**Kick-off: driverless street sweeper**

We build municipal cleaning machines as a sheet-metal fabricator and assembler, and sell through dealers. Their customers run parks, squares and parking garages and cannot find staff for early shifts. They want a battery sweeper that works its route alone, with one attendant looking after several machines. We plan 300 a year.

What it must do:
- Sweep a strip at least 0.9 m wide at 4.5 km/h or more, and pick up dust, leaves and drink cans (66 mm across).
- Hold at least 50 litres or 40 kg of litter. One attendant empties it without lifting the full load.
- Run six hours on a 48 V supply. Dealers already have 48 V, 20 A chargers.
- Turn round between walls 3.5 m apart.
- Travel fully laden up 8 % paths continuously and 15 % garage ramps briefly. Cross 25 mm edges at full speed.
- Keep dust down in closed garages.
- Stop on touching a person or object, even if its computer has failed.

Limits:
- 1.9 m long, for the dealers' vans; 1.25 m wide, for park gates; 1.35 m high, so that people see over it.
- 360 kg without litter and water, for the vans' tail lifts.
- Rain, wet leaves, 0 to 40 °C in use, and frost in the store.
- Room at the front for a 255 x 70 mm number plate.

Wearing parts must be changed from outside by one person with simple hand tools.

Factory cost is to stay under 17,000 euros. Tooling for the whole machine may cost 80,000 euros. Two fitters build each machine on one stand, and nothing there may wait for adhesive to cure.

---

**What the brief loads onto the machine**

I plan for 320 kg empty. With 40 kg of litter and 20 kg of water that is 380 kg. The hard cases are the 3.5 m turn, the laden ramp, the 25 mm edge and six hours without charging.

**Turning in 3.5 m and still reaching the kerb**

1. *Three wheels, the front one steered 60° each way.* The wheelbase is 895 mm, so the machine turns about a point 517 mm from its centre line. The front guard's corner then runs on a radius of 1.52 m, and a full turn takes 3.04 m. A car-like front axle with 45° of lock would need at least 3.54 m and would take the corners where the brushes belong.

2. *Two side brushes feed one roller.* A single 900 mm roller would be wider than the body, which measures some 880 mm there. Instead, a 524 mm roller works under the frame, and 440 mm side brushes, 690 mm apart, move litter inward. In plan each overlaps the roller by 137 mm.

3. *The roller throws litter over its own top into a rear bin.* Throwing forward would put the bin where the front wheel stands. At 205 rpm the tips run at π x 0.28 x 205/60 = 3.0 m/s. A steel shroud guides the litter over a sill 248 mm above the road.

**Brushes that wear and roads that are not flat**

4. *Arms lifted by screw actuators, with 32 mm slots at the lower pins.* A rigid link would hold the brush off every hollow. With the slots the brushes ride by their own weight. The price is that brush pressure cannot be adjusted. If all of the roller group's estimated 26 kg hung at the roller's axis, lifting would take 26 x 9.81 x 0.24 = 61 N m. The actuator gives 750 N x 0.12 m = 90 N m.

5. *The roller has a 500 W gearmotor and a chain.* 1.59 N m x 8 x 19/13 gives 18.6 N m before losses, about 16 N m at the brush. The motor sits above the arm's pivot, clear of the road.

**Moving 380 kg on one motor**

6. *A bought transaxle with differential, 800 W, 32:1.* Two wheel motors would need two drivers and two brakes, which the cost aim speaks against. On 8 %, slope and rolling resistance come to 297 + 75 = 372 N, or 57 N m at the 305 mm wheels; 74 N m is available continuously. On 15 % it is 96 N m against a 204 N m peak. One brake acts through the differential, so a wheel on ice or wet leaves would weaken the hold of both, and on a ramp the machine could roll away. The transaxle therefore needs a differential lock that closes and opens with its brake, so that the wheel with grip takes the whole braking torque. The model does not have it yet, and it will cost part of the saving.

7. *Steering: 200 W servo, 50:1 gearbox, 3:1 chain.* This gives 80 N m continuously and 160 N m at peak. With about 1,250 N on the front tyre, 40 mm of effective scrub radius and a friction of 0.7, turning on the spot takes some 35 N m. At peak the chain pulls 160/0.0729 = 2.2 kN, within the gearbox's 2.5 kN radial rating. Its maker must confirm that this holds 28 mm from the flange, where the chain runs.

8. *A 30 mm kingpin of 42CrMo4 in two tapered roller bearings.* I take the edge at full speed as 4 kN at the axle, 174 mm below the lower bearing. That is about 700 N m and 263 MPa, above mild steel's 235 MPa. The force must be measured.

9. *Frame rails of 40 x 60 x 3 tube.* With the whole 380 kg at mid-wheelbase, each carries 417 N m, or 46 MPa. A threefold bump makes 140 MPa, below S235's yield point of 235 MPa. Fatigue at the rails' welds is not in that sum and has yet to be worked out.

**Six hours within 360 kg**

10. *A 48 V, 105 Ah lithium iron phosphate pack of 44 kg.* The estimated mean draw of 830 W needs 4.98 kWh; sixteen cells hold 5.38 kWh. Lead batteries at 35 Wh/kg would weigh over 140 kg and bring the machine to about 420 kg. The 20 A charger refills the pack in a little over five hours.

**Dust, and a bin nobody has to lift**

11. *A fan draws air through tunnel, bin and pleated filter.* It is rated at 300 W and 900 m³/h. A shaker drops the cake back into the bin. Nozzles fed from a 20 litre tank wet the road at the side brushes, and a drain cock lets out all but some two litres before frost. With the cock open, the attendant runs the pump from the display until the nozzles blow air.

12. *The 60 litre bin slides out on acetal glides and is wheeled away.* At about 55 kg full and a friction of 0.25, the pull is 135 N. A toggle latch draws it 12 mm onto its seals. The bin is stainless because it holds wet litter.

**Seeing, and stopping without the computer**

13. *One lidar on a low roof arch, one ahead of the nose.* The upper one looks over the body; the lower one covers the ground ahead. Cameras and ultrasonic sensors fill in the sides and rear.

14. *Stop button and front safety edge go to a two-channel relay.* It opens both contactors and the brake's lead, and the spring brake falls in. Near obstacles the machine creeps at 0.15 m/s. With 50 ms of delay and 3 m/s² of braking it stops in 7.5 + 3.8 = 11 mm; the edge is 19 mm deep. There is no edge at the sides or rear.

**A body for 300 machines**

15. *Large panels are vacuum formed from 4 mm ABS.* Injection moulds for panels about a metre long would use up the tooling money. Only the lidar arch, with its bosses, and the front camera pod are moulded. Small pods and sensor bosses are printed.

16. *Panels are bonded into groups on the bench and go on with screws.* No panel's glue cures on the stand. The steering sensor's magnet is glued to the kingpin on the bench too, and the foam seals at the bin's mouth and the filter are bought self-adhesive, as wet glue would hold up the fitters. At the stays, screws have 2.5 mm of float each way for weld and forming errors.

**Making**

- Frame: S235 tube and plate, sawn or laser cut, welded and powder coated. Tapped holes are drilled in a jig.
- Tunnel, filter box, guards and stays: DC01 sheet, laser cut and bent, with open corners where possible.
- Bin: stainless 304 sheet, cut, bent and welded.
- Wheel hubs, housing and roller ends: turned C45. Spacers and cups: free-cutting steel.
- Electronics trays: 5052 aluminium, which carries heat away.
- Lenses: formed polycarbonate. Skirts and flaps: die-cut rubber.
- Bought: wheels, brushes, motors, bearings, battery, actuators, filter, sensors and drivers.

**Cables and hoses**

- The main 80 A path is in 25 mm² single cores. Each motor driver has its own fuse.
- Leads to the lifting arms hang in free loops.
- The computer's box has split entry frames, so leads are laid in with their plugs on. A fan sends 40 m³/h through it; 66 W warms that air by 5 K.

**Assembly and service**

1. Weld and coat the frames; fit kingpin, fork and steering chain.
2. Bolt on transaxle and rear wheels.
3. Hang roller arms, shroud and chain, then side brushes, lifts and guard bar.
4. Fit shaker, fan, battery and tank.
5. Bolt down the upper frame, add the electronics and lay the harness.
6. Screw on tail, sides, nose, roof, lidar arch, canopy and hatches.
7. Fit filter, front lidar and bin.

To change the roller, the right lower hatch comes off with four screws. Three star knobs then free a door that brings the idler bearing with it, and the brush slides out. The filter drops out behind four knobs once the bin is drawn.

**Check against the brief**

The model printed after this text does not yet have all that it calls for: it lacks the transaxle's differential lock, the safety edges at sides and tail, the relay's opening when the machine turns or backs too fast, and the safety laser scanner.

- Working its route alone: to be tested. The model shows sensors, computer and router; the driving software is not part of it and has to be proven on real routes.
- Sweeping width 0.9 m: to be tested. It is 1,130 mm over the tips, but only the front of each tilted brush touches the road; 0.9 m needs contact over 29° to each side of straight ahead.
- Speed 4.5 km/h: met, 5.4 km/h.
- Cans: to be tested. The shroud's lip stands 107 mm up with a new roller but only 69 mm with a worn one, which leaves 3 mm.
- Litter 50 litres, 40 kg: to be tested. The bin holds 60 litres to its rim, but mouth and filter must stay clear; the frame and drive are sized for 40 kg.
- Emptying without lifting: to be tested.
- Six hours: to be tested; 7 % in reserve with a new pack. Once ageing has taken that, the time is missed, so the pack must grow or the draw fall.
- 48 V, 20 A charging: to be tested. Socket and pack take 20 A, but the dealers' chargers must also have the right end voltage for sixteen lithium iron phosphate cells.
- Turn in 3.5 m: met, 3.04 m. Turns are held to 0.25 g, so full lock is for speeds below 4 km/h, and for less once the sides have edges; tipping is to be tested.
- Ramps: climbing is met by calculation with brushes raised; a sure hold on slippery ones needs the differential lock. Sweeping up 8 % at full roller torque leaves no margin.
- 25 mm edges, dust, rain, wet leaves and 0 to 40 °C: to be tested. Frost: to be tested. The drain cock leaves some two litres in the tank, which as ice take up 2 x 1.09 = 2.2 of its 20 litres. It does not empty the pump or its hoses to the nozzles; these the pump is to blow out as it runs on. A diaphragm pump builds up little pressure with air, so whether it opens the nozzles' anti-drip valves has to be tested, and whether the water left behind in pump and hoses does harm. The battery's cells must not be charged below 0 °C, and the model has no heater for them; how a cold pack is warmed, or its charging barred, is still open.
- Stop on touch: missed at the sides and rear, which have no edge, and at the front at full speed; to be tested at the front at a creep. At full speed the edge is too shallow for the 75 + 375 = 450 mm that a stop takes, and the sensors must slow the machine first, which takes the computer. Before release, sides and tail need safety edges on the same relay, which must also open when the machine turns or backs too fast to stop within their depth. Ahead, a safety laser scanner made for rain must open it when anything is within stopping distance at more than a creep; it will weigh on the factory cost. Still to be worked out are how the edges run past wheels, brushes, hatches and bin, how deep they must be, what tells the relay the speed without the computer, and where the scanner has a free view ahead.
- Length, width and height: met as drawn, 1,695 x 1,130 x 1,210 mm against 1,900 x 1,250 x 1,350 mm. The edges to be added must keep within that.
- Mass 360 kg: 320 kg estimated, to be weighed.
- Number plate: met, 255 x 70 mm on the nose recess's floor of 494 x 106 mm.
- Wearing parts from outside: met for filter and skirts, with two hex keys and knobs. To be tested for the roller, whose door passes the hatch opening with only some 4 mm to spare, and for side brushes and flaps, whose screws lie under the discs and the body.
- Two fitters, one stand, no waiting for adhesive: to be tested. Panels and the steering sensor's magnet are bonded on the bench, and the seals that are stuck on at the stand are self-adhesive, so nothing there waits for glue. Whether two fitters can do all the work on one stand has to be tried.
- Factory cost and tooling: not costed; parts, hours and tools must be added up against 17,000 and 80,000 euros before release. The single transaxle, formed panels and bought drives serve them.

design.py (build123d, millimetres) builds the pieces and their assembly, and ends with product, the parts list, where each made piece names the folder of its shop programs. Part 1 of 6:

FILE: design.py
"""Autonomous three-wheel street sweeper: x forward, y left, z up, origin on the ground under the rear axle."""

import math
from bisect import bisect
from functools import cache
from itertools import accumulate, combinations

from build123d import *


FORE, AFT, LEFT, RIGHT, UP, DOWN = (1, 0, 0), (-1, 0, 0), (0, 1, 0), (0, -1, 0), (0, 0, 1), (0, 0, -1)
SIDES, HANDS = (1, -1), ("Left", "Right")
PITCH = {3: 0.5, 4: 0.7, 5: 0.8, 6: 1, 6.35: 1.27, 8: 1.25, 10: 1.5, 12: 1, 16: 2, 22: 1.5, 25: 1.5}
CLEAR = {3: 3.4, 4: 4.5, 5: 5.5, 6: 6.6, 8: 9, 10: 11}
CHAMFER, COUNTERSINK, CLINCH_HOLE, SMALL_CLINCH_HOLE = 0.5, 11.2, 8.7, 6.4  # the last two for self-clinching nuts M6 and M5


def grid(x, y, about=(0, 0)):
    """Four points at plus and minus x and y."""
    return [(about[0] + i * x, about[1] + j * y) for j in SIDES for i in SIDES]


def bolt_circle(d, count, start=0, about=(0, 0)):
    turns = [math.radians(start + 360 * k / count) for k in range(count)]
    return [(about[0] + d / 2 * math.cos(a), about[1] + d / 2 * math.sin(a)) for a in turns]


def sin(degrees):
    return math.sin(math.radians(degrees))


def cos(degrees):
    return math.cos(math.radians(degrees))


def tan(degrees):
    return math.tan(math.radians(degrees))


def at(x, y, z, way=UP, x_dir=None):
    """A place whose z axis points that way."""
    return Plane((x, y, z), x_dir=x_dir or (LEFT if abs(tuple(way)[0]) > 0.9 else FORE), z_dir=way).location


def length(steps):
    """Of a turned piece, given as (diameter, length) steps."""
    return sum(step[1] for step in steps)


# ---------------------------------------------------------------- Shell

WALL, SEAM, LENS_WALL, BOND = 4, 2, 3, 0.1
GAP = SEAM / 2
LAND = 1.5  # flats under a panel's lowest corners, on which it is held for trimming
SKIN = [  # level sections: height, rear, front, half width, fullness of the rear and of the front corners
    (0, -350, 1040, 422, 7, 5.7),
    (60, -350, 1040, 422, 7, 5.7),
    (120, -350, 1040, 422, 7, 5.7),
    (210, -354, 1074, 433, 7, 5.7),
    (300, -356, 1104, 436, 7, 5.7),
    (400, -356, 1103, 436, 7, 5.7),
    (510, -356, 1091, 429, 7, 5.7),
    (620, -346, 1061, 415, 7, 5.6),
    (740, -334, 1017, 394, 7, 5.4),
    (850, -332, 962, 367, 7, 5.1),
    (922, -302, 908, 343, 7, 4.8),
    (974, -258, 850, 316, 7, 4.4),
    (1002, -215, 800, 270, 5.5, 3.8),
    (1023, -60, 730, 208, 3.2, 3),
    (1039, 100, 570, 126, 2.3, 2.3),
    (1045, 220, 430, 58, 2, 2),
    (1045, 320, 322, 1, 2, 2),
]
QUARTER = [(-250, 596), (-184, 592), (-21, 565), (123, 526), (213, 487), (275, 433), (325, 361), (376, 245), (430, 84), (445, 30)]
SWELL, FLARE, FLARE_R, FLARE_RAMP = 16, 12, 240, 50
WHEEL_ARCH_Z, WHEEL_ARCH_R = 158, 172
NOTCH, BELT_SLOPE, BAND = (286, 878), 23.3, 64  # the belt line falls forward through the notch; the lamp band lies on it
BELT = Plane((NOTCH[0], 0, NOTCH[1]), x_dir=LEFT, z_dir=(sin(BELT_SLOPE), 0, cos(BELT_SLOPE)))
REAR_SEAM, ROOF_SEAM, WAIST, SILL, CHIN, TAIL_HEM = -189, 545, 597, 82, 263, 200
NOSE_SEAM_X, NOSE_SEAM_LEAN, LIGHT_STRIP_Y = 895, 10.7, 253
UPPER_HATCH = [(-170, 784, 45), (-170, 473, 35), (66, 376, 200), (846, 376, 24), (640, 645, 600), (400, 784, 250)]
LOWER_HATCH = [(166, SILL), (657, SILL, 40), (720, 143, 200), (775, 209), (775, 324, 45), (191, 324, 45), (166, 238, 60)]
FINGER_NOTCH = [(228, 382), (254, 366, 30), (290, 366, 30), (316, 382)]  # under the upper hatch's edge
UPPER_HATCH_SCREWS = [(-130, 766), (127, 768), (370, 766), (619, 622), (799, 395), (568, 392), (336, 392), (101, 394), (-133, 476), (-154, 618)]
LOWER_HATCH_SCREWS = [(222, 303), (186, 112), (568, 120), (758, 231)]
HATCH_FRAME = [(-179, 802, 50), (-179, 459, 30), (62, 358, 100), (168, 358, 20), (170, 92, 12), (208, 92, 12), (208, 286, 25), (735, 286, 25), (735, 235, 25),
               (630, 140, 25), (548, 140, 15), (548, 96, 15), (652, 96, 30), (792, 240, 20), (792, 356, 15), (880, 358, 36), (653, 660, 600), (405, 802, 250)]
HATCH_LEDGE, JOINT_LAP, INSERT_D = 32, 16, 8
FLANK_SONARS = [(845, 507), (-141, 424)]
NOSE_SONARS, TAIL_SONARS, SONAR_Z, SONAR_D = (343, 141, -141, -343), (330, -330), 507, 22
SONAR_BOSS, APRON_SCREW, DISPLAY_PLATE = (62, 48, 10), (-203, 220), (265, 176, 2)  # the boss: across its foot, across its face, height
# Each recess has its floor, and the floor's width, height and corner radius with the slope of its sides.
NOSE_RECESS, NOSE_RECESS_SIZE = Plane((1091, 0, 425), x_dir=LEFT, z_dir=(cos(4.5), 0, sin(4.5))), (494, 106, 52, 35)
NUMBER_PLATE, PLATE_SCREW_Y, NOSE_SCREW_Y = (255, 70, 3), 112, 196
NOSE_WASHER, NOSE_WASHER_BORE = [(66, 5)], [(CLEAR[5], 3), (54, 2)]
TAIL_LEAN = 6
TAIL_RECESS, TAIL_RECESS_SIZE = Plane((-322, 0, 575), x_dir=RIGHT, z_dir=(-cos(TAIL_LEAN), 0, sin(TAIL_LEAN))), (530, 480, 30, 55)
CONSOLE = TAIL_RECESS.location * Pos(0, 120)  # the middle of the display
DISPLAY_SCREWS, CHARGE_SOCKET, KEY_SWITCH, RELEASE_BUTTON, WATER_INLET = grid(100, 55), (180, -5), (180, 50), (-180, 50), (-180, -55)
TAIL_LAMP_Z, TAIL_LAMP_HEIGHT, TAIL_LENS_Y, TAIL_LAMP_HOLES = 910, 46, (190, 305), (212, 240, 268)
STOP_X, PANEL_HOLE = 40, 22.5
CAMERA_D, CAMERA_LENGTH, POD_WALL, LEAD_HOLE = 24, 14, 2.5, 10
FRONT_POD = Plane((932, 0, 924), x_dir=LEFT, z_dir=FORE)
SIDE_POD = Plane((385, 348, 966), x_dir=AFT, z_dir=LEFT)
REAR_POD = Plane((-288, 0, 982), x_dir=RIGHT, z_dir=AFT)
FRONT_POD_ROWS = [(0, 130, 54, 0), (40, 160, 74, 3), (125, 192, 98, 6)]  # depth behind the face, width, height, drop
SIDE_POD_ROWS = [(0, 38, 36, 0), (30, 82, 52, 2), (80, 118, 64, 10)]
REAR_POD_ROWS = [(0, 46, 36, 0), (40, 64, 48, 4), (90, 80, 60, 20)]
STAY_HOLE, STAY_SPACER, PAD_WASHER = 10, (10.5, 20, 2), (5.3, 20, 2)  # each panel screw floats 2.5 each way, for welding, forming and heat
CAGE_NUT, BUFFER = (20, 16, 6), (16, 2.3)
HOOK_T, HOOK_PAD, HOOK_AHEAD, HOOK_PLAY = 1.5, (20, 24), 48, 0.3
SEAM_SEAL, BELT_SEAL, ROOF_GROMMET = (40, 3), (22, 1.5), (11, 20)  # width and thickness; groove and hole
EDGE_SEAL, EDGE_SEAL_TAIL, EDGE_SEAL_LOW, STRIP_LAP = (8, 7.5), (10, 2), 812, 9  # the seals under the rear roof: bulb, tail and lower end
BELT_STRIP_ENDS, LENS_SEAM_X = (-683, 38), NOSE_SEAM_X - 14  # the strip's ends lie so far aft of the notch
LENS_STUD, LENS_WASHER, LENS_STUD_RISE = (14, 3, 14), (5.3, 30, 1.5), 25  # the stud: across its base, base and whole height
LENS_STUD_WAYS = (14.5, 6, -6, -14.5, 22, 27.5, -22, -27.5)  # degrees from straight ahead, seen from the notch's middle
PAD, STAY_WIDTH, STAY_T = (24, 40, 6), 30, 3  # bonded pads and the stays that they are screwed to
LAMP_BOARD, LAMP_PLUG, LAMP_RISE, LAMP_SETBACK, BOARD_T = (80, 28), (15, 4), 58, 26, 1.6

# Lidar arch, about its own axis of curvature
ARCH_X, ARCH_Z, ARCH_R, ARCH_HALF, ARCH_LEAN = 322, 823, 311, 80, 15
PLINTH_R, PLINTH = 323, (128, 186)
LINER_Z, LINER_R, LINER_T, LINER_FOOT = 105, 172, 2, 182
ARCH_SCREWS, ARCH_BOSS_D, ARCH_INSERT = grid(30, 165), 11, (6, 10)
LIDAR_D, LIDAR_HEIGHT, LIDAR_PINS, LIDAR_LEAD, ROOF_LIDAR_Z = 103, 72, 88.9, (0, 22), 1137
LIDAR_WINDOW, LIDAR_SEAT = (20, 58), (104, 80)

# ---------------------------------------------------------------- Chassis

RAIL, RAIL_Y, RAIL_Z, RAIL_ENDS = (40, 60, 3, 6), 300, 360, (-320, 1000)  # section: width, height, wall, corner radius
RAIL_IN, RAIL_OUT = RAIL_Y - RAIL[0] / 2, RAIL_Y + RAIL[0] / 2
RAIL_UNDER, RAIL_TOP = RAIL_Z - RAIL[1] / 2, RAIL_Z + RAIL[1] / 2
CROSS_X = (620, 810, 980)
SHEET, PLATE = 3, 8
DECK_T, DECK_Y, DECK_ENDS, DECK_GROMMET, BIN_SWITCH = 6, 310, (-335, 789), (766, 70), (-316, 233)
DECK_TOP = RAIL_TOP + DECK_T
GROMMET_HOLE, GROMMET_BORE, SMALL_GROMMET = 28, 22, (14, 8)  # the last: hole and bore
BEAM_GROMMET, SEAT_GROMMET = (LIDAR_LEAD[1], 10), (0, -25)
TUBE, TUBE_BEND = (25, 25, 2, 4), 75
HALF_TUBE = TUBE[0] / 2
SLEEVE_HOLE = {6: 12, 8: 14}  # by bolt size; a sleeve, welded in and dressed flush, keeps each bolt from crushing its tube
SLEEVE = {d: ([(hole - 0.2, TUBE[0])], [(CLEAR[d], TUBE[0])]) for d, hole in SLEEVE_HOLE.items()}
HOOP_X, HOOP_Y, HOOP_TOP, FOOT_T = (-150, 600), 295, 961, 6
FOOT_SCREWS = [(45, -33), (-45, -33)]
HOOP_LEG = HOOP_TOP - HALF_TUBE - TUBE_BEND - DECK_TOP - FOOT_T
HOOP = [("FEED", HOOP_LEG), ("BEND", 90, TUBE_BEND), ("FEED", 2 * (HOOP_Y - TUBE_BEND)), ("BEND", 90, TUBE_BEND), ("FEED", HOOP_LEG)]
SHELF_Y, SHELF_TOP, SHELF_ENDS = HOOP_Y - TUBE[0], 690, (-269, 885)
ROOF_RAIL_Y, ROOF_RAIL_ENDS, ARCH_BOLT_X = 165, (-185, 613), 60
ROOF_RAIL_TOP = HOOP_TOP + TUBE[1]
PILLAR, PILLAR_BORE = [(16, 54)], [(CLEAR[8], 54)]
LONG_PILLAR, LONG_PILLAR_BORE = [(18, 70)], [(CLEAR[8], 70)]

# ---------------------------------------------------------------- Traction

TYRE_D, TYRE_WIDTH, RIM_D, TRACK_Y = 305, 85, 190, 388
AXLE_Z = TYRE_D / 2
AXLE_PAD_Z, AXLE_PAD_T, AXLE_BOLT_X, WHEEL_BOLTS = 190, 12, 48, bolt_circle(100, 4, 45)  # 4 x M10 on PCD 100
HUB, HUB_BORE, HUB_Y = [(48, 38), (124, 12), (59.8, 6)], [(25, 56)], 338  # keyway 8 to DIN 6885
RIM_T, HUB_WASHER, HUB_THREAD, HUB_CAP_D = 4, (17, 40, 6), 29, 140

# ---------------------------------------------------------------- Steering

KINGPIN_X, FRONT_TYRE_D, FRONT_RIM_D, STEER_RANGE = 895, 260, 160, 60
FRONT_AXLE_Z = FRONT_TYRE_D / 2
FORK_GAP, FORK_T, CROWN_Z, CROWN_T, CROWN = 110, 10, 272, 12, (90, 142)
STOP_RADIUS, STOP_D, STOP_TAIL = 104, 25, 20  # 3 degrees past the range; 112 MPa under the peak torque
STOP_ANGLE = STEER_RANGE + 3 + math.degrees(math.asin((STOP_D + STOP_TAIL) / 2 / STOP_RADIUS))
KINGPIN = [(29.8, CROWN_T), (40, 20), (30.02, 18), (29.98, 124), (22.6, 3), (25, 13)]  # seats for two 30206, thread M25 x 1.5
KINGPIN_KEY = (8, 36, 155)  # width, length and height of the key, DIN 6885; 63 MPa on its flank at the rated torque
HOUSING_Z, HOUSING = 294, [(80, 84), (120, 12), (79.8, 15)]
HOUSING_BORE = [(61.96, 27.25), (54, 69.5), (61.96, 14.25)]  # 62 P7
HOUSING_SCREWS = bolt_circle(100, 4, 45)
TAPER_WIDTH, BEARING_WIDTH, WHEEL_HUB_WIDTH = 17.25, 14, 70
FRONT_AXLE, FRONT_AXLE_BORE = [(19.98, FORK_GAP - 0.6)], [(10, 24), (0, FORK_GAP - 48.6), (10, 24)]
OUTER_SPACER, INNER_SPACER = (FORK_GAP - WHEEL_HUB_WIDTH) / 2, WHEEL_HUB_WIDTH - 2 * BEARING_WIDTH
SPACER_D = (27, 20.2)
CHAIN_PITCH, CHAIN_ROLLER, TOOTH_WIDTH = 12.7, 8.5, 7.2  # ISO 08B-1
STEER_TEETH, STEER_CENTRES, STEER_CHAIN_Z = (36, 12), 157.5, 446  # 50 links are taut at 157.7
SHOE, SHOE_OFFSET, LINK_R = [(36, 48)], 8, 5.8  # an eccentric shoe takes up each chain's slack
SHOE_WASHER = (8.4, 24, 2)  # spreads the bolt's force over the acetal
GUARD_T, STEER_GUARD_SCREWS = 1.5, [(52, 20), (-52, 20)]
BRIDGE_PILLARS, BRIDGE_T = grid(50, 140, (0, 55)), 6
STEER_PLATE_TOP = RAIL_TOP + PLATE
BRIDGE_Z = STEER_PLATE_TOP + length(LONG_PILLAR)
STEER_MOTOR_SCREWS, ENCODER_SCREWS, STEER_SOCKET_Z = bolt_circle(70, 4, 45), bolt_circle(50, 2), 130
STEER_SHAFT_END = STEER_CHAIN_Z - TOOTH_WIDTH / 2 + 0.3 - BRIDGE_Z - BRIDGE_T

# ---------------------------------------------------------------- Roller and tunnel but for the skirts

TUNNEL_ENDS, TUNNEL_LOW, TUNNEL_FLANGE = (232, 568), 50, 26
INLET_Z, DOOR_TOP = 120, 282  # cans and bottles pass under the front wall; the sides come out through the lower hatches
SHROUD_R, SHROUD_ARC, SHROUD_Y = 146, (-10, 58), (94, -94)  # its lower lip stands 107 over the road, and 69 with a worn brush
SHROUD_BOLTS, SHROUD_TRAVEL, SHROUD_SLANT = [(-50, 4), (-50, -22)], 34, 40  # from the arms' pivot; the slots by which it follows the wear
ROLLER_X, ROLLER_Z, ROLLER_D, ROLLER_HALF = 400, 140, 280, 262
ROLLER_LIFT, ROLLER_WEAR = 14, -8  # degrees from touching the road: 58 up and 33 down; at -0.7 the bent bristles sweep a strip 57 wide
TUNNEL_SCREWS = grid(153, 66, (0, 56))
DOOR_PEG_HOLE = 10.5  # the right side is a door: it hangs on the heads of its upper screws, and two knobs hold it
MOUTH, MOUTH_Z, MOUTH_SEAL_T = (490, 126), 311, 10  # the sill stands 2 over the bin's shelf
SKIRT_ENDS, SKIRT_Z, SKIRT_T, SKIRT_SCREW_Z = (158, 600), (8, 84), 4, 72
SKIRT_X, SKIRT_LENGTH = sum(SKIRT_ENDS) / 2, SKIRT_ENDS[1] - SKIRT_ENDS[0]
SKIRT_SCREWS, FLAP_SCREWS, FLAP_LENGTH = (-195, -65, 65, 195), (-240, -80, 80, 240), 546
STRIP_T, INLET_FLAP_T, INLET_FLAP_LENGTH, INLET_FINGERS, INLET_SLIT = 2, 2.5, 174, 6, 3
INLET_FLAPS, INLET_SCREWS, INLET_SCREW_Z = (2 * SHROUD_Y[0], 0, 2 * SHROUD_Y[1]), (-42, 42), INLET_Z + 14
ARM_X, ARM_Y = 640, 294
ARM_REACH = ARM_X - ROLLER_X
ROLLER_MOTOR, ROLLER_MOTOR_SCREWS = (-13.5, 81), bolt_circle(70, 4, 45)  # from the arms' pivot: centres 240.6, 54 links are taut at 241
ROLLER_TEETH, ROLLER_CHAIN_Y = (19, 13), 342
ROLLER_SHAFT_END = ARM_Y - ROLLER_CHAIN_Y - TOOTH_WIDTH / 2 + 0.3
CHAIN_RUN = Vector(ARM_REACH + ROLLER_MOTOR[0], 0, ROLLER_MOTOR[1])
GUARD_PILLARS = (85, 160)  # along the chain
SHOE_TRAVEL, CHAIN_GUARD_SIDES = 24, (-82, 52)  # the shoe's slot, by which it follows the chain's wear; the guard leaves the slack strand room
DOUBLE_ROW_WIDTH = 20.6  # of a 3204, whose two rows hold a stub square against the chain's pull
BALL_ROWS = [DOUBLE_ROW_WIDTH / 2 + s * 4.5 for s in SIDES]
CUP, CUP_BORE, CUP_SCREWS = [(76, 23)], [(47, DOUBLE_ROW_WIDTH), (41, 2.4)], bolt_circle(62, 3)
PLUG = [(59.6, 35), (80, 5), (26, 35)]
IDLER_Y, IDLER_JOINT, IDLER_DOWEL, IDLER_DOWEL_HOLE = 305, (-35, 70), (10, 16), 10.2  # the idler arm sits on two dowels of its lever, under a knob
IDLER_DOWELS = bolt_circle(46, 2, 20, IDLER_JOINT)
DRIVER, IDLER = [*PLUG, (19.98, 43.3)], [*PLUG[:2], (PLUG[2][0], PLUG[2][1] + IDLER_Y - ARM_Y), (19.98, DOUBLE_ROW_WIDTH - 0.3)]
DRIVER_SLOT, DRIVER_KEY, END_THREAD = (12, 16), (6, 16, 107), 20
ARM_HUB, ARM_HUB_BORE, HUB_BOLT_Z, CROSS_HOLE = [(35.8, 42)], [(20.05, 42)], 30, 6.1
SHROUD_HUB_BORE = [(20.3, length(ARM_HUB))]  # play for two hubs that are welded in line
BUSH_D, BUSH_FLANGE = 23, 1.5
# The shaft turns in two self-aligning flange units UCFL 204. Their set screws hold it where it lies, and each hub stands 6 clear of the frame.
UNIT_BOLTS, UNIT_FLANGE, UNIT_BALLS, UNIT_SET_SCREW, UNIT_RING_D = bolt_circle(90, 2), 11, 15, 28.5, 29.6
ARM_HUB_Y, LEVER_Y, LEVER = RAIL_IN + 6, -190, (120, 15)
LEVER_HUB_Y, SHROUD_HUB_Y = LEVER_Y - 12, SHROUD_Y[0] - PLATE / 2 - 1
SHAFT_D, SHAFT_HALF, SHAFT_LEAD = 20, 330, 1
SHAFT_HOLES = (*(s * y for y in (ARM_HUB_Y + HUB_BOLT_Z, SHROUD_HUB_Y - HUB_BOLT_Z) for s in SIDES), LEVER_HUB_Y + HUB_BOLT_Z)
PIN_HOLE, FLOAT = 8.25, 32  # each actuator's lower pin runs in a slot, so that a lowered brush rides on the road by its weight
LIFT_BRACKET = (50, 30, 180)  # width, web from the pin, depth under the pin
UPPER_PIN, ACTUATOR_LUG, PIN_WASHER = 55, 41, (8.4, 16, 1.6)  # the bracket may come out 1.9 wider or 3 narrower
ROD_CLEVIS, ROD_THROAT, ACTUATOR_SHUT, STROKE = 22, 50, 195, 50
ROLLER_ACTUATOR, BRUSH_ACTUATOR = 213, 224  # from pin to pin, as new brushes touch the road

# ---------------------------------------------------------------- Side brushes

BRUSH_X, BRUSH_Z, BRUSH_TILT, BRUSH_D, DISC_D = 897, 178, 4, 440, 210
BRUSH_LIFT, BRUSH_WEAR = 15, -8  # degrees from touching the road: raised, and front tips 50 down; at -2.5 a third of the rim sweeps
BRUSH_Y = RAIL_OUT + LIFT_BRACKET[0] / 2
BRUSH_PIVOT, BRUSH_LUG, BRUSH_ARM_WIDTH, BRUSH_ARM_TOP = (725, 228), (110, 74), 96, 27
BRUSH_ON_ARM = Pos(BRUSH_X - BRUSH_PIVOT[0], 0, BRUSH_Z - BRUSH_PIVOT[1]) * Rot(0, BRUSH_TILT, 0)
TILT_PIVOT, TILT_RADII, TILT_ANGLE = (-32, 20), (0, 40, 64), 22
TILT_SCREWS = [(TILT_PIVOT[0] + r * cos(TILT_ANGLE), TILT_PIVOT[1] + r * sin(TILT_ANGLE)) for r in TILT_RADII]
PIVOT_TUBE, PIVOT_TUBE_BORE = [(31.8, 104)], [(BUSH_D, 104)]
PIVOT_PIN = [(19.8, PLATE), (30, 11.3), (19.95, 107.4)]
BRUSH_MOTOR_TURN, MOTOR_WINDOW = 3, (74, 88, 72)  # the motor's can rises through the arm's web as the brush is tilted; the window's place and size
BRUSH_MOTOR_SCREWS, DISC_SCREWS = bolt_circle(50, 3), bolt_circle(68, 3, 60)
DRIVE_PLATE, DRIVE_PLATE_BORE, DRIVE_PLATE_Z = [(31.8, 14), (90, 8), (26, 6)], [(15, 28)], -36
DISC_Z, DISC_T = DRIVE_PLATE_Z + DRIVE_PLATE[0][1], 8
CRADLE_FRONT, CRADLE_PLAY = 56, 0.5  # play on each side, for the bends and the coat; shims fill what is left of it
SPRAY_ARM, SPRAY_SCREWS = [(1.5, 68), (1.5, 44), (36, 10)], [(s * 20, 58) for s in SIDES]
SPRAY_ANGLE, SPRAY_FOOT, NOZZLE_X = 49, 29, 18  # from the brush's axis: the flat jet meets the road 90 ahead of the bristles' tips
NOZZLE = Pos(SPRAY_ARM[-1][0], 0, SPRAY_ARM[-1][1]) * Rot(0, -SPRAY_ANGLE, 0) * Pos(NOZZLE_X, 0, SHEET / 2)

# ---------------------------------------------------------------- Guard bar and front lidar

GUARD_X, GUARD_Z, GUARD_BOW, STRUT_Y, HANGER_T = 1245, 125, 3000, 183, 6
STRUT_PLAY = 0.5  # beside each hanger; the bolts spring the struts in
HANGER_Y = STRUT_Y - HALF_TUBE - STRUT_PLAY
GUARD_END = [("FEED", 40), ("BEND", 60, 90), ("FEED", 40)]
GUARD_BAR, GUARD_HEADING = [*GUARD_END, ("BEND", 10, GUARD_BOW), *GUARD_END[::-1]], 25
STRUT = [("FEED", 140), ("BEND", 60, TUBE_BEND), ("FEED", 165)]
STRUT_X = GUARD_X - GUARD_BOW + math.sqrt((GUARD_BOW - HALF_TUBE) ** 2 - (STRUT_Y + HALF_TUBE) ** 2)
STRUT_BOLTS = [(-STRUT[0][1] - TUBE_BEND * sin(60) - s * cos(60), TUBE_BEND * (1 - cos(60)) + s * sin(60)) for s in (105, 145)]
BEAM_X, BEAM_Z, BEAM_HEIGHT, BEAM_T, DRUM_BOLT_Y, DRUM_BOLT_Z = 1107, 232, 52, 4, 80, 8
DRUM_TILT, DRUM_R, DRUM_CENTRE, DRUM_T = 8, 120, -56, 2
FRONT_LIDAR = Pos(1183, 0, 305) * Rot(0, DRUM_TILT, 0)
DRUM_TOP, DRUM_BOTTOM = 24, -92  # from the lidar's base
DRUM_DRAIN = 12  # a notch at the shelf's lowest point lets rain out
DRAIN_COCK, COCK_STEM = (1028, -205, 240), 16

# ---------------------------------------------------------------- Bin, filter, fan, battery and tank but for the bin's back

# Drawn out, the bin sinks from its seal, and its ramps let it down onto its rear rollers while its front glides stay on the runners.
# Outside it stands on four rollers, 8 degrees nose up, with these glides at the height of the runners' ends.
# It is wheeled away by its hoop, and emptied like a barrow: tipped over its nose with 200 N at most, until the hoop lies on the ground.
BIN_T, BIN_Y, BIN_LIP_Y, BIN_RIM, BIN_BACK_X, BIN_BACK_Y = 1.5, 256, 234, 385, -346, 277
BIN_FRONT, BIN_LIP = 225.5, 11  # the shelf ends in a lip that is turned down flat against the mouth seal
BIN_FLOOR = [(BIN_BACK_X + BIN_T, 140), (-308, 88), (-88, 88), (-88, 230), (BIN_FRONT - BIN_T / 2, 245)]  # 60 litres
BIN_FLANGE, BIN_BRACE_D, RIM_SEAL_Y, RIM_SEAL_WIDTH, RIM_SEAL_WALL = 37, 16, 246, 10, 1.6
BIN_ROLLERS, BIN_ROLLER_D, BIN_AXLE = [(-256, 121), (-76, 96)], 95, [(24, 34), (11.9, 30.4)]
GLIDE_D, GLIDE_LENGTH, BIN_GLIDE, FRAME_GLIDE, GLIDE_HANGER_Y = 26, 22, (200, 369), (-305, 249), RAIL_IN + 4
GLIDE, GLIDE_BORE = [(GLIDE_D, GLIDE_LENGTH)], [(CLEAR[8], 13), (14, GLIDE_LENGTH - 13)]
RUNNER_WIDTH, RUNNER_T, RUNNER_FRONT, RUNNER_FALL, RUNNER_LEAD = 20, 4, 222, 1.5, (24, 28)  # the lead-in: length and angle
RAMP_FLAT, RAMP_LENGTH, RAMP_ANGLE = (-30, 21), 215, 14.5
BIN_HANDLE, BIN_HANDLES, SIDE_HANDLE = (110, 36, 25), [(150, 320), (-150, 320)], (40, 300)
TAIL_HOOP_D, TAIL_HOOP_WALL, TAIL_HOOP_Y, TAIL_HOOP_Z, TAIL_HOOP_BEND = 20, 2, 240, 210, 50
TAIL_HOOP_LEG, TAIL_HOOP_CORNER = [("FEED", BIN_RIM - TAIL_HOOP_Z), ("BEND", 3, TAIL_HOOP_BEND), ("FEED", 355)], ("BEND", 90, TAIL_HOOP_BEND)
TAIL_HOOP = [*TAIL_HOOP_LEG, ("TURN", 90), TAIL_HOOP_CORNER, ("FEED", 2 * (TAIL_HOOP_Y - TAIL_HOOP_BEND)), TAIL_HOOP_CORNER, ("TURN", -90), *TAIL_HOOP_LEG[::-1]]
# The toggle latch: a crank on the lever draws the bin in by 12 and stops past its dead centre.
KEEPER, KEEPER_WIDTH, KEEPER_ENDS, KEEPER_HOLES = TAIL_RECESS.location * Pos(0, -164), 44, (-18, 48), (24, 40)  # heights from the lever's pivot
KEEPER_SCREWS, KEEPER_POST, KEEPER_POST_HOLE = [KEEPER * Pos(0, v) for v in KEEPER_HOLES], (5.3, 10, WALL), 11
LATCH_OUT, LATCH_CRANK, LATCH_PAST, LATCH_PIN, HOOK_TIP, HOOK_LEAD = 14.5, 16, 10, (8, 50), 7.5, 40
LATCH_PIVOT, LATCH_EYE, LATCH_WIDTH, CHEEK_T, DOUBLER_T = (KEEPER * Pos(0, 0, LATCH_OUT)).position, 9.5, 16, 6, 4
CRANK_PIN = (-LATCH_CRANK * cos(LATCH_PAST - TAIL_LEAN), -LATCH_CRANK * sin(LATCH_PAST - TAIL_LEAN))
LATCH_KNEES, LATCH_ANGLE, LATCH_HANDLE, LATCH_FREE, LATCH_OPEN = [(-6, -88), (-36, -126)], 9, 100, 92, 109
LATCH_TIP = (LATCH_KNEES[1][0] - LATCH_HANDLE * sin(LATCH_ANGLE), LATCH_KNEES[1][1] - LATCH_HANDLE * cos(LATCH_ANGLE))
FILTER_X, FILTER, FILTER_BOX, BOX_TOP, LID = -105, (370, 370, 72), (390, 444), 525, (420, 496)
FILTER_SCREWS, LID_SCREWS, SHAKER_MOUNTS, SHAKER_SCREWS = grid(150, 212), grid(150, 236), grid(110, 207), grid(36, 25)
SHAKER_FRAME_T, GASKET_T, SQUEEZE = 5, 3, 1
FILTER_FLANGE, FILTER_Z = 400, RAIL_TOP - TUBE[0]
LID_Z = BOX_TOP + GASKET_T - SQUEEZE
FAN_D, FAN_HEIGHT, FAN_TOP, FAN_SHAFT_TOP, IMPELLER_D = 320, 136, 232, 182, 240
FAN, FAN_SCREWS, FAN_INLET, LID_GROMMET = (-15, -20), bolt_circle(FAN_D + 32, 3, 15), 160, (-80, 180)
FAN_OUTLET, EXHAUST_D, HOSE_WALL, HOSE_LAP = ((FAN_D - FAN_HEIGHT) / 2, -220, FAN_HEIGHT / 2), 125, 2, 30
STUB_Y, STUB_Z = -365, (DECK_TOP, DECK_TOP + 60)  # the exhaust blows down into the right wheel arch
HOSE_START = Vector(FILTER_X + FAN[0], FAN[1] + HOSE_LAP, LID_Z + SHEET) + FAN_OUTLET
HOSE_BEND = HOSE_START.Y - HOSE_LAP - STUB_Y
HOSE = [("FEED", HOSE_LAP), ("BEND", 90, HOSE_BEND), ("FEED", HOSE_START.Z - HOSE_BEND - STUB_Z[1] + HOSE_LAP)]
BATTERY_X, BATTERY, BATTERY_STRAP_Y, TRAY_T = 350, (300, 480, 225), 130, 2
TANK_X, TANK, TANK_GROOVE, STRAP_WIDTH, STRAP_FOOT, STRAP_PLAY = 645, (210, 480, 250), 5, 40, 22, 0.2
TANK_INLET, TANK_OVERFLOW, TANK_SENDER = (30, 262, 150), (25, 222), (70, -60)  # from the middle of the tank's floor

# ---------------------------------------------------------------- Electrics

DRIVE_TRAY_X, DRIVE_TRAY, TRAY_BOLTS = 375, (400, 564, 5), grid(180, SHELF_Y)
BOX_X, BOX_BASE, DAMPERS, DAMPER_HEIGHT = 730, (230, 570, 5), grid(85, SHELF_Y), 15
COVER_SCREWS, COVER, COVER_HALF, CABLE_WALL_T = grid(50, 252), (480, 135), 113, 3
TRAY_TOP, BASE_TOP = SHELF_TOP + DRIVE_TRAY[2], SHELF_TOP + DAMPER_HEIGHT + BOX_BASE[2]
AERIAL_Z = BASE_TOP + COVER[1] + TRAY_T / 2
ENTRY, ENTRY_WINDOW, ENTRY_SCREWS, ENTRY_PITCH, ENTRY_Z = (147, 58, 17), (112, 36), grid(65, 16), 21, 808  # the cut-out of a 24-pole heavy connector
ENTRIES = {"left": (AFT, 130), "right": (AFT, -35), "front": (FORE, 9)}  # split frames for ten leads each: wall and y
# Outside air comes up through the steering plate, a filter and a hose into the box, and leaves it over the drivers: 40 m3/h warm by 5 K with 66 W.
BOX_FAN, BOX_FAN_SCREWS, BOX_FAN_TOP, BOX_FAN_SOCKET, AIR_INLET = (925, -149), grid(35.75, 35.75), 195, 150, 50
AIR_D, AIR_Z, AIR_STUB, AIR_LAP = 60, 765, 28, 22
AIR_SLOT, AIR_SLOTS = (36, 6), [(40 + 11 * k, 36) for k in range(17)]
AIR_START = Vector(BOX_X + COVER_HALF - CABLE_WALL_T + AIR_STUB - AIR_LAP, BOX_FAN[1], AIR_Z)
AIR_BEND = BOX_FAN[0] - AIR_START.X - AIR_LAP
AIR_HOSE = [("FEED", AIR_LAP), ("BEND", 90, AIR_BEND), ("FEED", AIR_Z - AIR_BEND - STEER_PLATE_TOP - BOX_FAN_TOP + AIR_LAP)]
BOARD, BOARD_AT, BOARD_HOLES, STANDOFF = (160, 110), (0, 55), grid(75, 50), 8
POWER_PLUGS = ("supply", "stop", "contactor", "shaker", "pump", "roller lift", "left brush lift", "right brush lift")
SIGNAL_PLUGS = ("front lamps", "rear lamps", "front sonars", "rear sonars", "computer", "drivers", "bin switch", "tank level")
BOARD_PLUGS = {name: (59.5 - 17 * k, y) for y, row in ((43, POWER_PLUGS), (-46, SIGNAL_PLUGS)) for k, name in enumerate(row)}
EAR, EAR_T, SOCKET_HEIGHT = 8, 5, 12
UNITS = {  # place, case, sockets
    "Traction driver": ((275, -190, TRAY_TOP), (160, 110, 55), 6),
    "Roller controller": ((275, -75, TRAY_TOP), (130, 80, 40), 3),
    "Fan driver": ((275, 20, TRAY_TOP), (130, 80, 40), 3),
    "Steering driver": ((275, 115, TRAY_TOP), (130, 80, 40), 4),
    "Brush driver": ((275, 210, TRAY_TOP), (130, 70, 35), 4),
    "Lift converter": ((480, -215, TRAY_TOP), (120, 75, 45), 5),
    "Logic converter": ((480, -135, TRAY_TOP), (100, 70, 35), 4),
    "Fuse block": ((480, -52, TRAY_TOP), (150, 80, 35), 8),
    "Contactor": ((480, 88, TRAY_TOP), (80, 56, 60), 3),
    "Second contactor": ((480, 24, TRAY_TOP), (80, 56, 60), 3),
    "Main breaker": ((480, 149, TRAY_TOP), (80, 50, 45), 3),
    "Safety relay": ((475, 215, TRAY_TOP), (158, 66, 45), 11),
    "Computer": ((BOX_X, -120, BASE_TOP), (170, 200, 60), 10),
    "Router": ((BOX_X, 175, BASE_TOP), (110, 70, 35), 3),
    "Pump": ((KINGPIN_X, -225, STEER_PLATE_TOP), (100, 60, 60), 3),
}
BOX_LEADS = {  # the cables that leave the electronics box, by their plug or socket: diameter, entry, column and row
    ("stop",): (7, "left", -2, 1), ("supply",): (7, "left", -1, 1), ("Router", 1): (3, "left", 1, 1),
    ("roller lift",): (5, "left", -2, -1), ("shaker",): (4, "left", -1, -1), ("contactor",): (4, "left", 0, -1), ("Router", 0): (4, "left", 2, -1),
    ("Computer", 0): (6, "right", -2, 1), ("Computer", 2): (5, "right", -1, 1), ("Computer", 4): (4, "right", 0, 1), ("Computer", 5): (4, "right", 1, 1),
    ("Computer", 7): (6, "right", 2, 1), ("Computer", 6): (4, "right", -2, -1), ("rear lamps",): (3, "right", -1, -1), ("rear sonars",): (3, "right", 0, -1),
    ("drivers",): (4, "right", 1, -1), ("bin switch",): (4, "right", 2, -1),
    ("Computer", 1): (5, "front", -2, 1), ("Computer", 3): (4, "front", -1, 1), ("right brush lift",): (5, "front", 1, 1), ("left brush lift",): (5, "front", 2, 1),
    ("tank level",): (3, "front", -2, -1), ("front sonars",): (3, "front", -1, -1), ("front lamps",): (3, "front", 0, -1), ("pump",): (4, "front", 2, -1),
}


# ================================================================ Sketch shapes and features

class Outline(BaseSketchObject):
    """A polygon of (x, y) or (x, y, corner radius)."""

    def __init__(self, *corners, mode=Mode.ADD):
        points, turns = [Vector(c[:2]) for c in corners], []
        for k, (corner, p) in enumerate(zip(corners, points)):
            a, b = (points[k - 1] - p).normalized(), (points[(k + 1) % len(points)] - p).normalized()
            r, half = corner[2] if len(corner) > 2 else 0, a.get_angle(b) / 2
            turns.append([p + a * r / tan(half), p + (a + b).normalized() * (r / sin(half) - r), p + b * r / tan(half)] if r else [p])
        edges = []
        for turn, following in zip(turns, turns[1:] + turns[:1]):
            edges += [Edge.make_three_point_arc(*turn)] if len(turn) > 1 else []
            edges.append(Edge.make_line(turn[-1], following[0]))
        face = Face(Wire(edges))
        super().__init__(face if face.normal_at().Z > 0 else -face, mode=mode)


class Bent(Outline):
    """The section of a sheet that is bent along this middle line, with one inside radius."""

    def __init__(self, t, *line, r=None):
        points, sides = [Vector(p) for p in line], {1: [], -1: []}
        ways = [(b - a).normalized() for a, b in zip(points, points[1:])]
        for p, a, b in zip(points, ways[:1] + ways, ways + ways[-1:]):
            mitre, turn = Vector(UP).cross(a + b) / (1 + a.dot(b)), a.cross(b).Z
            for s, corners in sides.items():
                q = p + mitre * s * t / 2
                corners.append((q.X, q.Y, (r or t) + t * (turn * s < 0) if abs(turn) > 1e-6 else 0))
        super().__init__(*sides[-1], *sides[1][::-1])


class Hull(BaseSketchObject):
    """A band round circles (x, y, radius), which are given anticlockwise."""

    def __init__(self, *circles, mode=Mode.ADD):
        turns, edges = [], []
        for a, b in zip(circles, circles[1:] + circles[:1]):
            turns.append(math.degrees(math.atan2(b[1] - a[1], b[0] - a[0]) - math.acos((a[2] - b[2]) / math.dist(a[:2], b[:2]))))
        arcs = [[(x + r * cos(a), y + r * sin(a)) for a in (start, start + (end - start) % 360 / 2, end)]
                for (x, y, r), start, end in zip(circles, turns[-1:] + turns, turns)]
        for arc, following in zip(arcs, arcs[1:] + arcs[:1]):
            edges += [Edge.make_three_point_arc(*arc), Edge.make_line(arc[-1], following[0])]
        super().__init__(Face(Wire(edges)), mode=mode)


def holes(d, *points):
    """Round holes in the open sketch."""
    with Locations(*points or [(0, 0)]):
        Circle(d / 2, mode=Mode.SUBTRACT)


def drill(d, points, plane=Plane.XY, reach=1000):
    """Holes in the open part, square to a plane, that reach so far to each side of it."""
    with Locations(*[plane.location * Pos(*p) for p in points]):
        Cylinder(d / 2, 2 * reach, mode=Mode.SUBTRACT)


def boss(d, z0, z1, points=((0, 0),), plane=Plane.XY, mode=Mode.ADD):
    """Cylinders on the open part, between two heights over a plane."""
    with Locations(*[plane.location * Pos(*p, (z0 + z1) / 2) for p in points]):
        Cylinder(d / 2, abs(z1 - z0), mode=mode)


def block(xs, ys, zs, mode=Mode.ADD):
    """A box on the open part, between these limits."""
    with Locations(tuple(sum(ends) / 2 for ends in (xs, ys, zs))):
        Box(*(abs(b - a) for a, b in (xs, ys, zs)), mode=mode)


def tray(t, xs, ys, depth):
    """A sheet on z = 0 in the open part, with four sides bent down along these middle lines."""
    for plane, (a, b), (c, d), way in ((Plane.YZ.offset(xs[0] + 2 * t), ys, xs, FORE), (Plane.XZ.offset(-ys[0] - 2 * t), xs, ys, LEFT)):
        with BuildSketch(plane) as section:
            Bent(t, (a, -depth), (a, t / 2), (b, t / 2), (b, -depth))
        extrude(section.sketch, d - c - 4 * t, dir=way)


def tube_section(width, height, wall, radius):
    RectangleRounded(width, height, radius)
    RectangleRounded(width - 2 * wall, height - 2 * wall, radius - wall, mode=Mode.SUBTRACT)


def contour(steps, bore=False):
    """(radius, z) along the steps of a shaft or a bore, with a lead-in chamfer on each outer corner."""
    s, points = -1 if bore else 1, []
    ends = [0, *accumulate(step[1] for step in steps)]
    sizes = [-s * math.inf, *(step[0] for step in steps), -s * math.inf]
    for before, d, after, z0, z1 in zip(sizes, sizes[1:], sizes[2:], ends, ends[1:]):
        c0, c1 = (CHAMFER * (d > 0 and s * (d - other) > 2 * CHAMFER) for other in (before, after))
        points += [(d / 2 - s * c0, z0), (d / 2, z0 + c0), (d / 2, z1 - c1), (d / 2 - s * c1, z1)]
    return list(dict.fromkeys(points))


def turn(outside, bore=None):
    """Revolves a stepped section about z in the open part."""
    with BuildSketch(Plane.XZ) as section:
        Outline(*contour(outside), *contour(bore or [(0, length(outside))], bore=True)[::-1])
    revolve(section.sketch, Axis.Z)


def end_tapped(outside, d):
    """The bore of a shaft that has a thread in its upper end."""
    return [(0, length(outside) - END_THREAD), (d, END_THREAD)]


def keyway_top(d, width):
    """From the axis to the floor of a hub's keyway, DIN 6885."""
    return d / 2 + {5: 2.3, 6: 2.8, 8: 3.3}[width]


def keyseat_floor(d, width):
    """From the axis to the floor of a shaft's keyseat, DIN 6885."""
    return d / 2 - {6: 3.5, 8: 4}[width]


def keyway(d, width):
    block((0, keyway_top(d, width)), (-width / 2, width / 2), (-200, 200), Mode.SUBTRACT)


def keyseat(d, width, long, z):
    with BuildSketch(Plane.YZ.offset(keyseat_floor(d, width))) as slot:
        with Locations((0, z)):
            SlotOverall(long, width, rotation=90)
    extrude(slot.sketch, d, mode=Mode.SUBTRACT)


def fitted_key(d, width, z0, z1):
    """The key that a bought shaft comes with."""
    block((0, keyway_top(d, width) - 0.3), (-width / 2, width / 2), (z0, z1))


def bent_path(moves, heading, toward):
    """The centre line that a tube bender makes, from the origin."""
    point, heading, toward, edges = Vector(), Vector(heading), Vector(toward), []
    for word, value, *radius in moves:
        if word == "TURN":
            toward = toward.rotate(Axis((0, 0, 0), heading), value)
            continue
        if word == "FEED":
            edges.append(Edge.make_line(point, point + heading * value))
        else:
            edges.append(Edge.make_three_point_arc(*(point + (heading * sin(a) + toward * (1 - cos(a))) * radius[0] for a in (0, value / 2, value))))
            heading, toward = heading * cos(value) + toward * sin(value), toward * cos(value) - heading * sin(value)
        point = edges[-1] @ 1
    return Wire(edges)


def other_hand(piece):
    """The right-hand piece to a left-hand one."""
    with BuildPart() as part:
        add(piece)
        mirror(about=Plane.YZ, mode=Mode.REPLACE)
    return part.part


def opposite(place):
    """Where the right-hand or symmetric piece stands, to this place on the left."""
    plane = Plane(place) if isinstance(place, Location) else place
    origin, x, z = (Vector(v.X, -v.Y, v.Z) for v in (plane.origin, plane.x_dir, plane.z_dir))
    return Plane(origin, x_dir=-x, z_dir=z).location


def both(*places):
    """These places on the left, then the same on the right."""
    return [p.location if isinstance(p, Plane) else p for p in places] + [opposite(p) for p in places]


# ================================================================ The skin, from which every panel is cut

@cache
def faired_rows():
    rows = SKIN
    for _ in range(6):
        between = [tuple(a + (b - a) * t for a, b in zip(p, q)) for p, q in zip(rows, rows[1:]) for t in (0.25, 0.75)]
        rows = [rows[0], *between, rows[-1]]
    return rows


def half_width(x, z):
    """Of the body at a point of the side view; negative outside it."""
    rows, z = faired_rows(), max(z, 0)
    k = bisect(rows, (z, math.inf))
    if k == len(rows):
        return -1
    t = (z - rows[k - 1][0]) / (rows[k][0] - rows[k - 1][0])
    _, rear, front, half, n_rear, n_front = (a + (b - a) * t for a, b in zip(rows[k - 1], rows[k]))
    u = (2 * x - rear - front) / (front - rear)
    n = n_front if u > 0 else n_rear
    return half * (1 - abs(u) ** n) ** (1 / n) if abs(u) < 1 else -1


def skin_point(fan, across):
    """The sections fan out from the nose (0) over the roof to the tail (180); each runs across from -90 to 90."""
    x, z = 350 + 22 * cos(fan), 30 * sin(fan)
    dx, dy, dz = 730 * cos(fan) * cos(across), 400 * sin(across), 1000 * sin(fan) * cos(across)
    inside, outside = 0, 2
    for _ in range(32):
        t = (inside + outside) / 2
        inside, outside = (t, outside) if abs(dy * t) < half_width(x + dx * t, z + dz * t) else (inside, t)
    return Vector(x + dx * t, dy * t, z + dz * t)


@cache
def skin_section(fan):
    """Points and normals of one section."""
    return [(skin_point(fan, a), (skin_point(fan, a + 0.2) - skin_point(fan, a - 0.2)).cross(skin_point(fan + 0.2, a) - skin_point(fan - 0.2, a)).normalized())
            for a in range(-90, 91, 5)]


def lofted(sections):
    """A solid through sections, each an outer row of points and an inner one, which may be empty."""
    wires = []
    for a, b in sections:
        curves = [Edge.make_spline(row, parameters=list(range(len(row)))) for row in (a, b[::-1]) if row]
        ends = [(a[-1], b[-1]), (b[0], a[0])] if b else [(a[-1], a[0])]
        wires.append(Wire([*curves, *(Edge.make_line(*end) for end in ends)]))
    return Solid.make_loft(wires)


@cache
def skin(outer, inner=None):
    """The layer between two heights over the outer surface, or the whole body under the first."""
    return lofted([[p + n * h for p, n in skin_section(fan) if h is not None] for h in (outer, inner)] for fan in range(0, 181, 4))


def ease(t):
    t = min(max(t, 0), 1)
    return t * t * (3 - 2 * t)


@cache
def quarter_line():
    return [tuple(p)[:2] for p in Edge.make_spline(QUARTER).positions([k / 300 for k in range(301)])]


def flank_width(x, z):
    """Half width with the swell of the rear quarter and the flare of the wheel arch."""
    near = min(quarter_line(), key=lambda p: math.dist(p, (x, z)))
    ahead, ramp = math.dist(near, (x, z)) * (x + z > sum(near)), 45 + 75 * ease((near[0] - 50) / 380)
    raised = SWELL * ease(1 - ahead / ramp) + FLARE * ease((FLARE_R - math.hypot(x, max(z - AXLE_Z, 0))) / FLARE_RAMP)
    return half_width(x, z) + raised * ease((x - REAR_SEAM - 10) / 110)


@cache
def flank_section(z):
    """Points of one level section, each with the factor by which the surface's slope lengthens an offset along y."""
    xs = [-230 + k * (1235 - 0.5 * max(z - 560, 0)) / 76 for k in range(77)]
    return [(x, y := flank_width(x, z), math.hypot(1, flank_width(x + 1, z) - y, flank_width(x, z + 1) - y)) for x in xs]


@cache
def flank(outer, inner=None):
    """The left side of the skin with its swell, as a layer or as a solid."""
    return lofted([[Vector(x, 200 if h is None else y + h * k, z) for x, y, k in flank_section(z)] for h in (outer, inner)] for z in range(45, 931, 15))


@cache
def surface(body, height):
    return max(body(height).faces(), key=lambda face: face.area)


def spot(body, height, start, way, x_dir=None):
    """The tangent plane where a line from inside meets a surface."""
    point, normal = max(surface(body, height).find_intersection_points(Axis(start, way)), key=lambda hit: hit[0].dot(Vector(way)))
    normal *= math.copysign(1, normal.dot(Vector(way)))
    x_dir = Vector(x_dir) if x_dir else Vector(UP).cross(normal)
    return Plane(point, x_dir=x_dir - normal * normal.dot(x_dir), z_dir=normal)


def bedded(body, height, plane, size):
    """The plane in which a flat patch of this size touches the inside of a surface."""
    lines = [plane.from_local_coords((i * size[0] / 2, j * size[1] / 2)) for i in (-1, 0, 1) for j in (-1, 0, 1)]
    return plane.offset(min(plane.to_local_coords(spot(body, height, p, plane.z_dir, plane.x_dir).origin).Z for p in lines))


def belt(x, above=0):
    """A point of the side view, so far above the belt line."""
    return x, NOTCH[1] - (x - NOTCH[0]) * tan(BELT_SLOPE) + above / cos(BELT_SLOPE)


def nose_seam(z, ahead=0):
    return NOSE_SEAM_X + ahead + (belt(NOSE_SEAM_X)[1] - z) * tan(NOSE_SEAM_LEAN), z


def side_view(*corners, grow=0, y=(-600, 600), wheel_arch=False):
    """The room that an outline of the side view takes across the body."""
    with BuildPart() as room:
        with BuildSketch(Plane.XZ.offset(-y[1])):
            Outline(*corners)
            if grow:
                offset(amount=grow, kind=Kind.INTERSECTION)
            if wheel_arch:
                holes(2 * WHEEL_ARCH_R, (0, WHEEL_ARCH_Z))
        extrude(amount=y[1] - y[0], dir=RIGHT)
    return room.part


def rear_view(*corners):
    with BuildPart() as room:
        with BuildSketch(Plane.YZ.offset(REAR_SEAM + 70)):
            Outline(*corners)
        extrude(amount=300, dir=AFT)
    return room.part


def resting_plane(points, out):
    """The plane on which a rim of these points lies most widely."""
    planes = []
    for a, b, c in combinations(points, 3):
        normal = (b - a).cross(c - a)
        planes.append((normal.length, a, normal * math.copysign(1, normal.dot(out))))
    for size, a, normal in sorted(planes, key=lambda plane: -plane[0]):
        if all((p - a).dot(normal) > -0.01 * size for p in points):
            normal, middle = normal / size, sum(points, Vector()) / len(points)
            return Plane(middle - normal * (middle - a).dot(normal), x_dir=Vector(UP).cross(normal), z_dir=normal)

class Panel:
    """The part of a layer of the skin that lies in a room. It is drawn on its seat, the plane on which it is formed and trimmed."""

    def __init__(self, body, room, seat=None, outer=0, wall=WALL, true_at=None, land=LAND, spans=1):
        self.body, self.outer, self.inner, self.wall, self.spans = body, outer, outer - wall, wall, spans
        self.surface = surface(body, self.inner if true_at is None else true_at)
        rim = self.rim(room)
        if seat is None:
            points = [edge @ (k / n) for edge in rim.order_edges() for n in [1 + int(16 * edge.length / rim.length)] for k in range(n)]
            seat = resting_plane(points, rim.center(CenterOf.MASS) - Vector(ARCH_X, 0, WAIST)).offset(land)
        self.seat = seat
        self.outline = self.flattened(rim)

    def rim(self, room):
        return max((self.surface & room).faces(), key=lambda face: face.area).outer_wire()

    def flattened(self, rim):
        rows = [edge.positions([(span + k / n) / self.spans for k in range(n + 1)])
                for edge in rim.edges() for n in [4 + int(edge.length / self.spans / 15)] for span in range(self.spans)]
        edges = [Edge.make_spline([tuple(self.seat.to_local_coords(p))[:2] for p in row]) for row in rows]
        return Face(Wire.combine(edges, tol=0.01)[0])

    def window(self, room):
        return self.flattened(self.rim(room))

    def local(self, thing):
        """A solid or a place of the product, as it stands to the seat."""
        return self.seat.location.inverse() * (thing.location if isinstance(thing, Plane) else thing)

    def blank(self, layer=None):
        """Adds the formed and trimmed sheet to the open part."""
        add(self.local(layer or self.body(self.outer, self.inner)))
        extrude(Pos(0, 0, -12) * self.outline, 400, dir=UP, mode=Mode.INTERSECT)
        block((-1500, 1500), (-1500, 1500), (-20, 0), Mode.SUBTRACT)

    def drill(self, d, places, reach=12):
        with Locations(*map(self.local, places)):
            Cylinder(d / 2, 2 * reach, mode=Mode.SUBTRACT)

    def countersink(self, places):
        """For ISO 10642 M5."""
        self.drill(CLEAR[5], places)
        cone = Solid.make_cone(COUNTERSINK / 2 - 3.5, COUNTERSINK / 2 + 3.5, 7, Plane.XY.offset(-3.5)).transform_geometry(Matrix())
        with Locations(*map(self.local, places)):
            add(cone, mode=Mode.SUBTRACT)


# ================================================================ Shell

TAIL_SEAT = Plane((REAR_SEAM - GAP, 0, WAIST), x_dir=RIGHT, z_dir=AFT)
TAIL_STRIP_SEAT, BELT_STRIP_SEAT = TAIL_SEAT.offset(-STRIP_LAP), BELT.offset(-JOINT_LAP)
ARCH = Pos(ARCH_X, 0, ARCH_Z)


@cache
def side_panel():
    front, top, rear = LOWER_HATCH[4][0] + SEAM, LOWER_HATCH[4][1] + SEAM, REAR_SEAM + GAP
    return Panel(flank, side_view((rear, NOTCH[1] - GAP), (rear, 186), (0, 186), (140, 238), (164, 238), (LOWER_HATCH[5][0] - 1.5, top, 47), (front, top, 47),
                                  (front, 212), (840, 254, 200), nose_seam(CHIN, -GAP), belt(NOSE_SEAM_X - GAP, -GAP), (NOTCH[0], NOTCH[1] - GAP), wheel_arch=True), land=3.5)


@cache
def upper_hatch():
    return Panel(flank, side_view(*UPPER_HATCH), land=0.6)


@cache
def lower_hatch():
    return Panel(flank, side_view(*LOWER_HATCH), land=0.6)


@cache
def hatch_frame():
    return Panel(flank, side_view(*HATCH_FRAME), outer=-WALL - BOND, true_at=-WALL, land=-WALL / 2, spans=16)


def hatch_opening():
    return side_panel().window(side_view(*UPPER_HATCH, grow=SEAM) + side_view(*FINGER_NOTCH))


def frame_opening():
    return hatch_frame().window(side_view(*[(x, z, max(r, HATCH_LEDGE + 18)) for x, z, r in UPPER_HATCH], grow=-HATCH_LEDGE))


@cache
def trim_band():
    return Panel(skin, side_view(belt(NOTCH[0] + SEAM, GAP), belt(NOSE_SEAM_X - GAP, GAP), belt(NOSE_SEAM_X - 15, BAND - GAP),
                                 (*belt(NOTCH[0] + 22, BAND - GAP), 16), y=(0, 600)))


@cache
def corner_lens():
    return Panel(skin, side_view(belt(NOSE_SEAM_X + GAP, 7), belt(1200, -2), belt(1200, BAND - SEAM), belt(NOSE_SEAM_X - 13, BAND - SEAM), y=(LIGHT_STRIP_Y + GAP, 600)), land=3)


@cache
def light_strip():
    return Panel(skin, side_view(belt(950, GAP), belt(1200, GAP), belt(1200, BAND - SEAM), belt(950, BAND - SEAM), y=(GAP - LIGHT_STRIP_Y, LIGHT_STRIP_Y - GAP)))


@cache
def nose():
    x, z = nose_seam(NOSE_RECESS.origin.Z, GAP)
    seat = Plane((x, 0, z), x_dir=LEFT, z_dir=(cos(NOSE_SEAM_LEAN), 0, sin(NOSE_SEAM_LEAN)))
    return Panel(skin, side_view(belt(NOSE_SEAM_X - 45, -GAP), nose_seam(CHIN, -45), (1200, CHIN), belt(1200, -GAP)), seat)


@cache
def canopy():
    return Panel(skin, side_view(belt(ROOF_SEAM + GAP, 10), belt(1200, 10), (1200, 1100), (ROOF_SEAM + GAP, 1100)), BELT.offset(BAND + GAP), true_at=0)


@cache
def roof():
    rim = [belt(-300, -30), belt(NOTCH[0] - 11, -30), belt(NOTCH[0] + 24, BAND + 13), belt(ROOF_SEAM - GAP, BAND + 15), (ROOF_SEAM - GAP, 1200), (-300, 1200)]
    panel = Panel(skin, side_view(*rim), BELT.offset(GAP), true_at=0)
    notches = panel.outline.vertices().filter_by(lambda v: abs(v.Y) < 30).sort_by(lambda v: abs(v.X))[:2]
    panel.outline = panel.outline.fillet_2d(11, notches)  # the router's radius
    return panel


@cache
def rear_roof():
    return Panel(skin, side_view((REAR_SEAM + GAP, 850), belt(348, -GAP), belt(REAR_SEAM + GAP, -GAP)), Plane.XY.offset(NOTCH[1] + GAP), true_at=0)


@cache
def rear_panel():
    return Panel(skin, rear_view((-600, WAIST + GAP), (600, WAIST + GAP), (600, 1100), (-600, 1100)), TAIL_SEAT)


@cache
def rear_apron():
    half = [(BIN_BACK_Y + 5, RAIL_TOP + 2, 12), (BIN_BACK_Y + 5, TAIL_HEM), (600, TAIL_HEM), (600, WAIST - GAP)]
    return Panel(skin, rear_view(*half, *[(-y, *rest) for y, *rest in half[::-1]]), TAIL_SEAT)


def tail_lamp(y0, y1, radius):
    low, high = TAIL_LAMP_Z - TAIL_LAMP_HEIGHT / 2, TAIL_LAMP_Z + TAIL_LAMP_HEIGHT / 2
    return Panel(skin, rear_view((y0, low), (y1 + radius, low, radius), (y1 - radius, high, radius), (y0, high)), outer=LENS_WALL, wall=LENS_WALL)


@cache
def tail_lens():
    return tail_lamp(*TAIL_LENS_Y, 10)


@cache
def tail_band():
    return tail_lamp(SEAM - TAIL_LENS_Y[0], TAIL_LENS_Y[0] - SEAM, 0)


@cache
def hatch_screws():
    return [spot(flank, 0, (x, 0, z), LEFT) for x, z in UPPER_HATCH_SCREWS + LOWER_HATCH_SCREWS]


@cache
def sonars(where):
    if where == "flank":
        return [spot(flank, 0, (x, 0, z), LEFT) for x, z in FLANK_SONARS]
    ys, way = (NOSE_SONARS, FORE) if where == "nose" else (TAIL_SONARS, AFT)
    return [spot(skin, 0, (ARCH_X, y, SONAR_Z), way) for y in ys]


def stop_button_seat():
    return spot(skin, 0, (STOP_X, 0, WAIST), UP, FORE)


def apron_screw():
    return spot(skin, 0, (APRON_SCREW[0], 0, APRON_SCREW[1]), LEFT)


def camera_hole(pod):
    """Where a camera's lead passes through the panel behind its pod."""
    return Plane(spot(skin, -WALL, pod.origin, pod.z_dir).origin, z_dir=pod.z_dir)


@cache
def lamp_holders():
    """Three behind the light strip, one at each front corner and one at each rear corner."""
    feet = [((ARCH_X, y, 505), FORE) for y in (170, 0, -170)] + [((ARCH_X, y, 512), FORE) for y in (300, -300)]
    feet += [((ARCH_X, s * TAIL_LAMP_HOLES[1], 858), AFT) for s in SIDES]
    return [bedded(skin, -WALL, spot(skin, -WALL, *foot), (20, 16)).location for foot in feet]
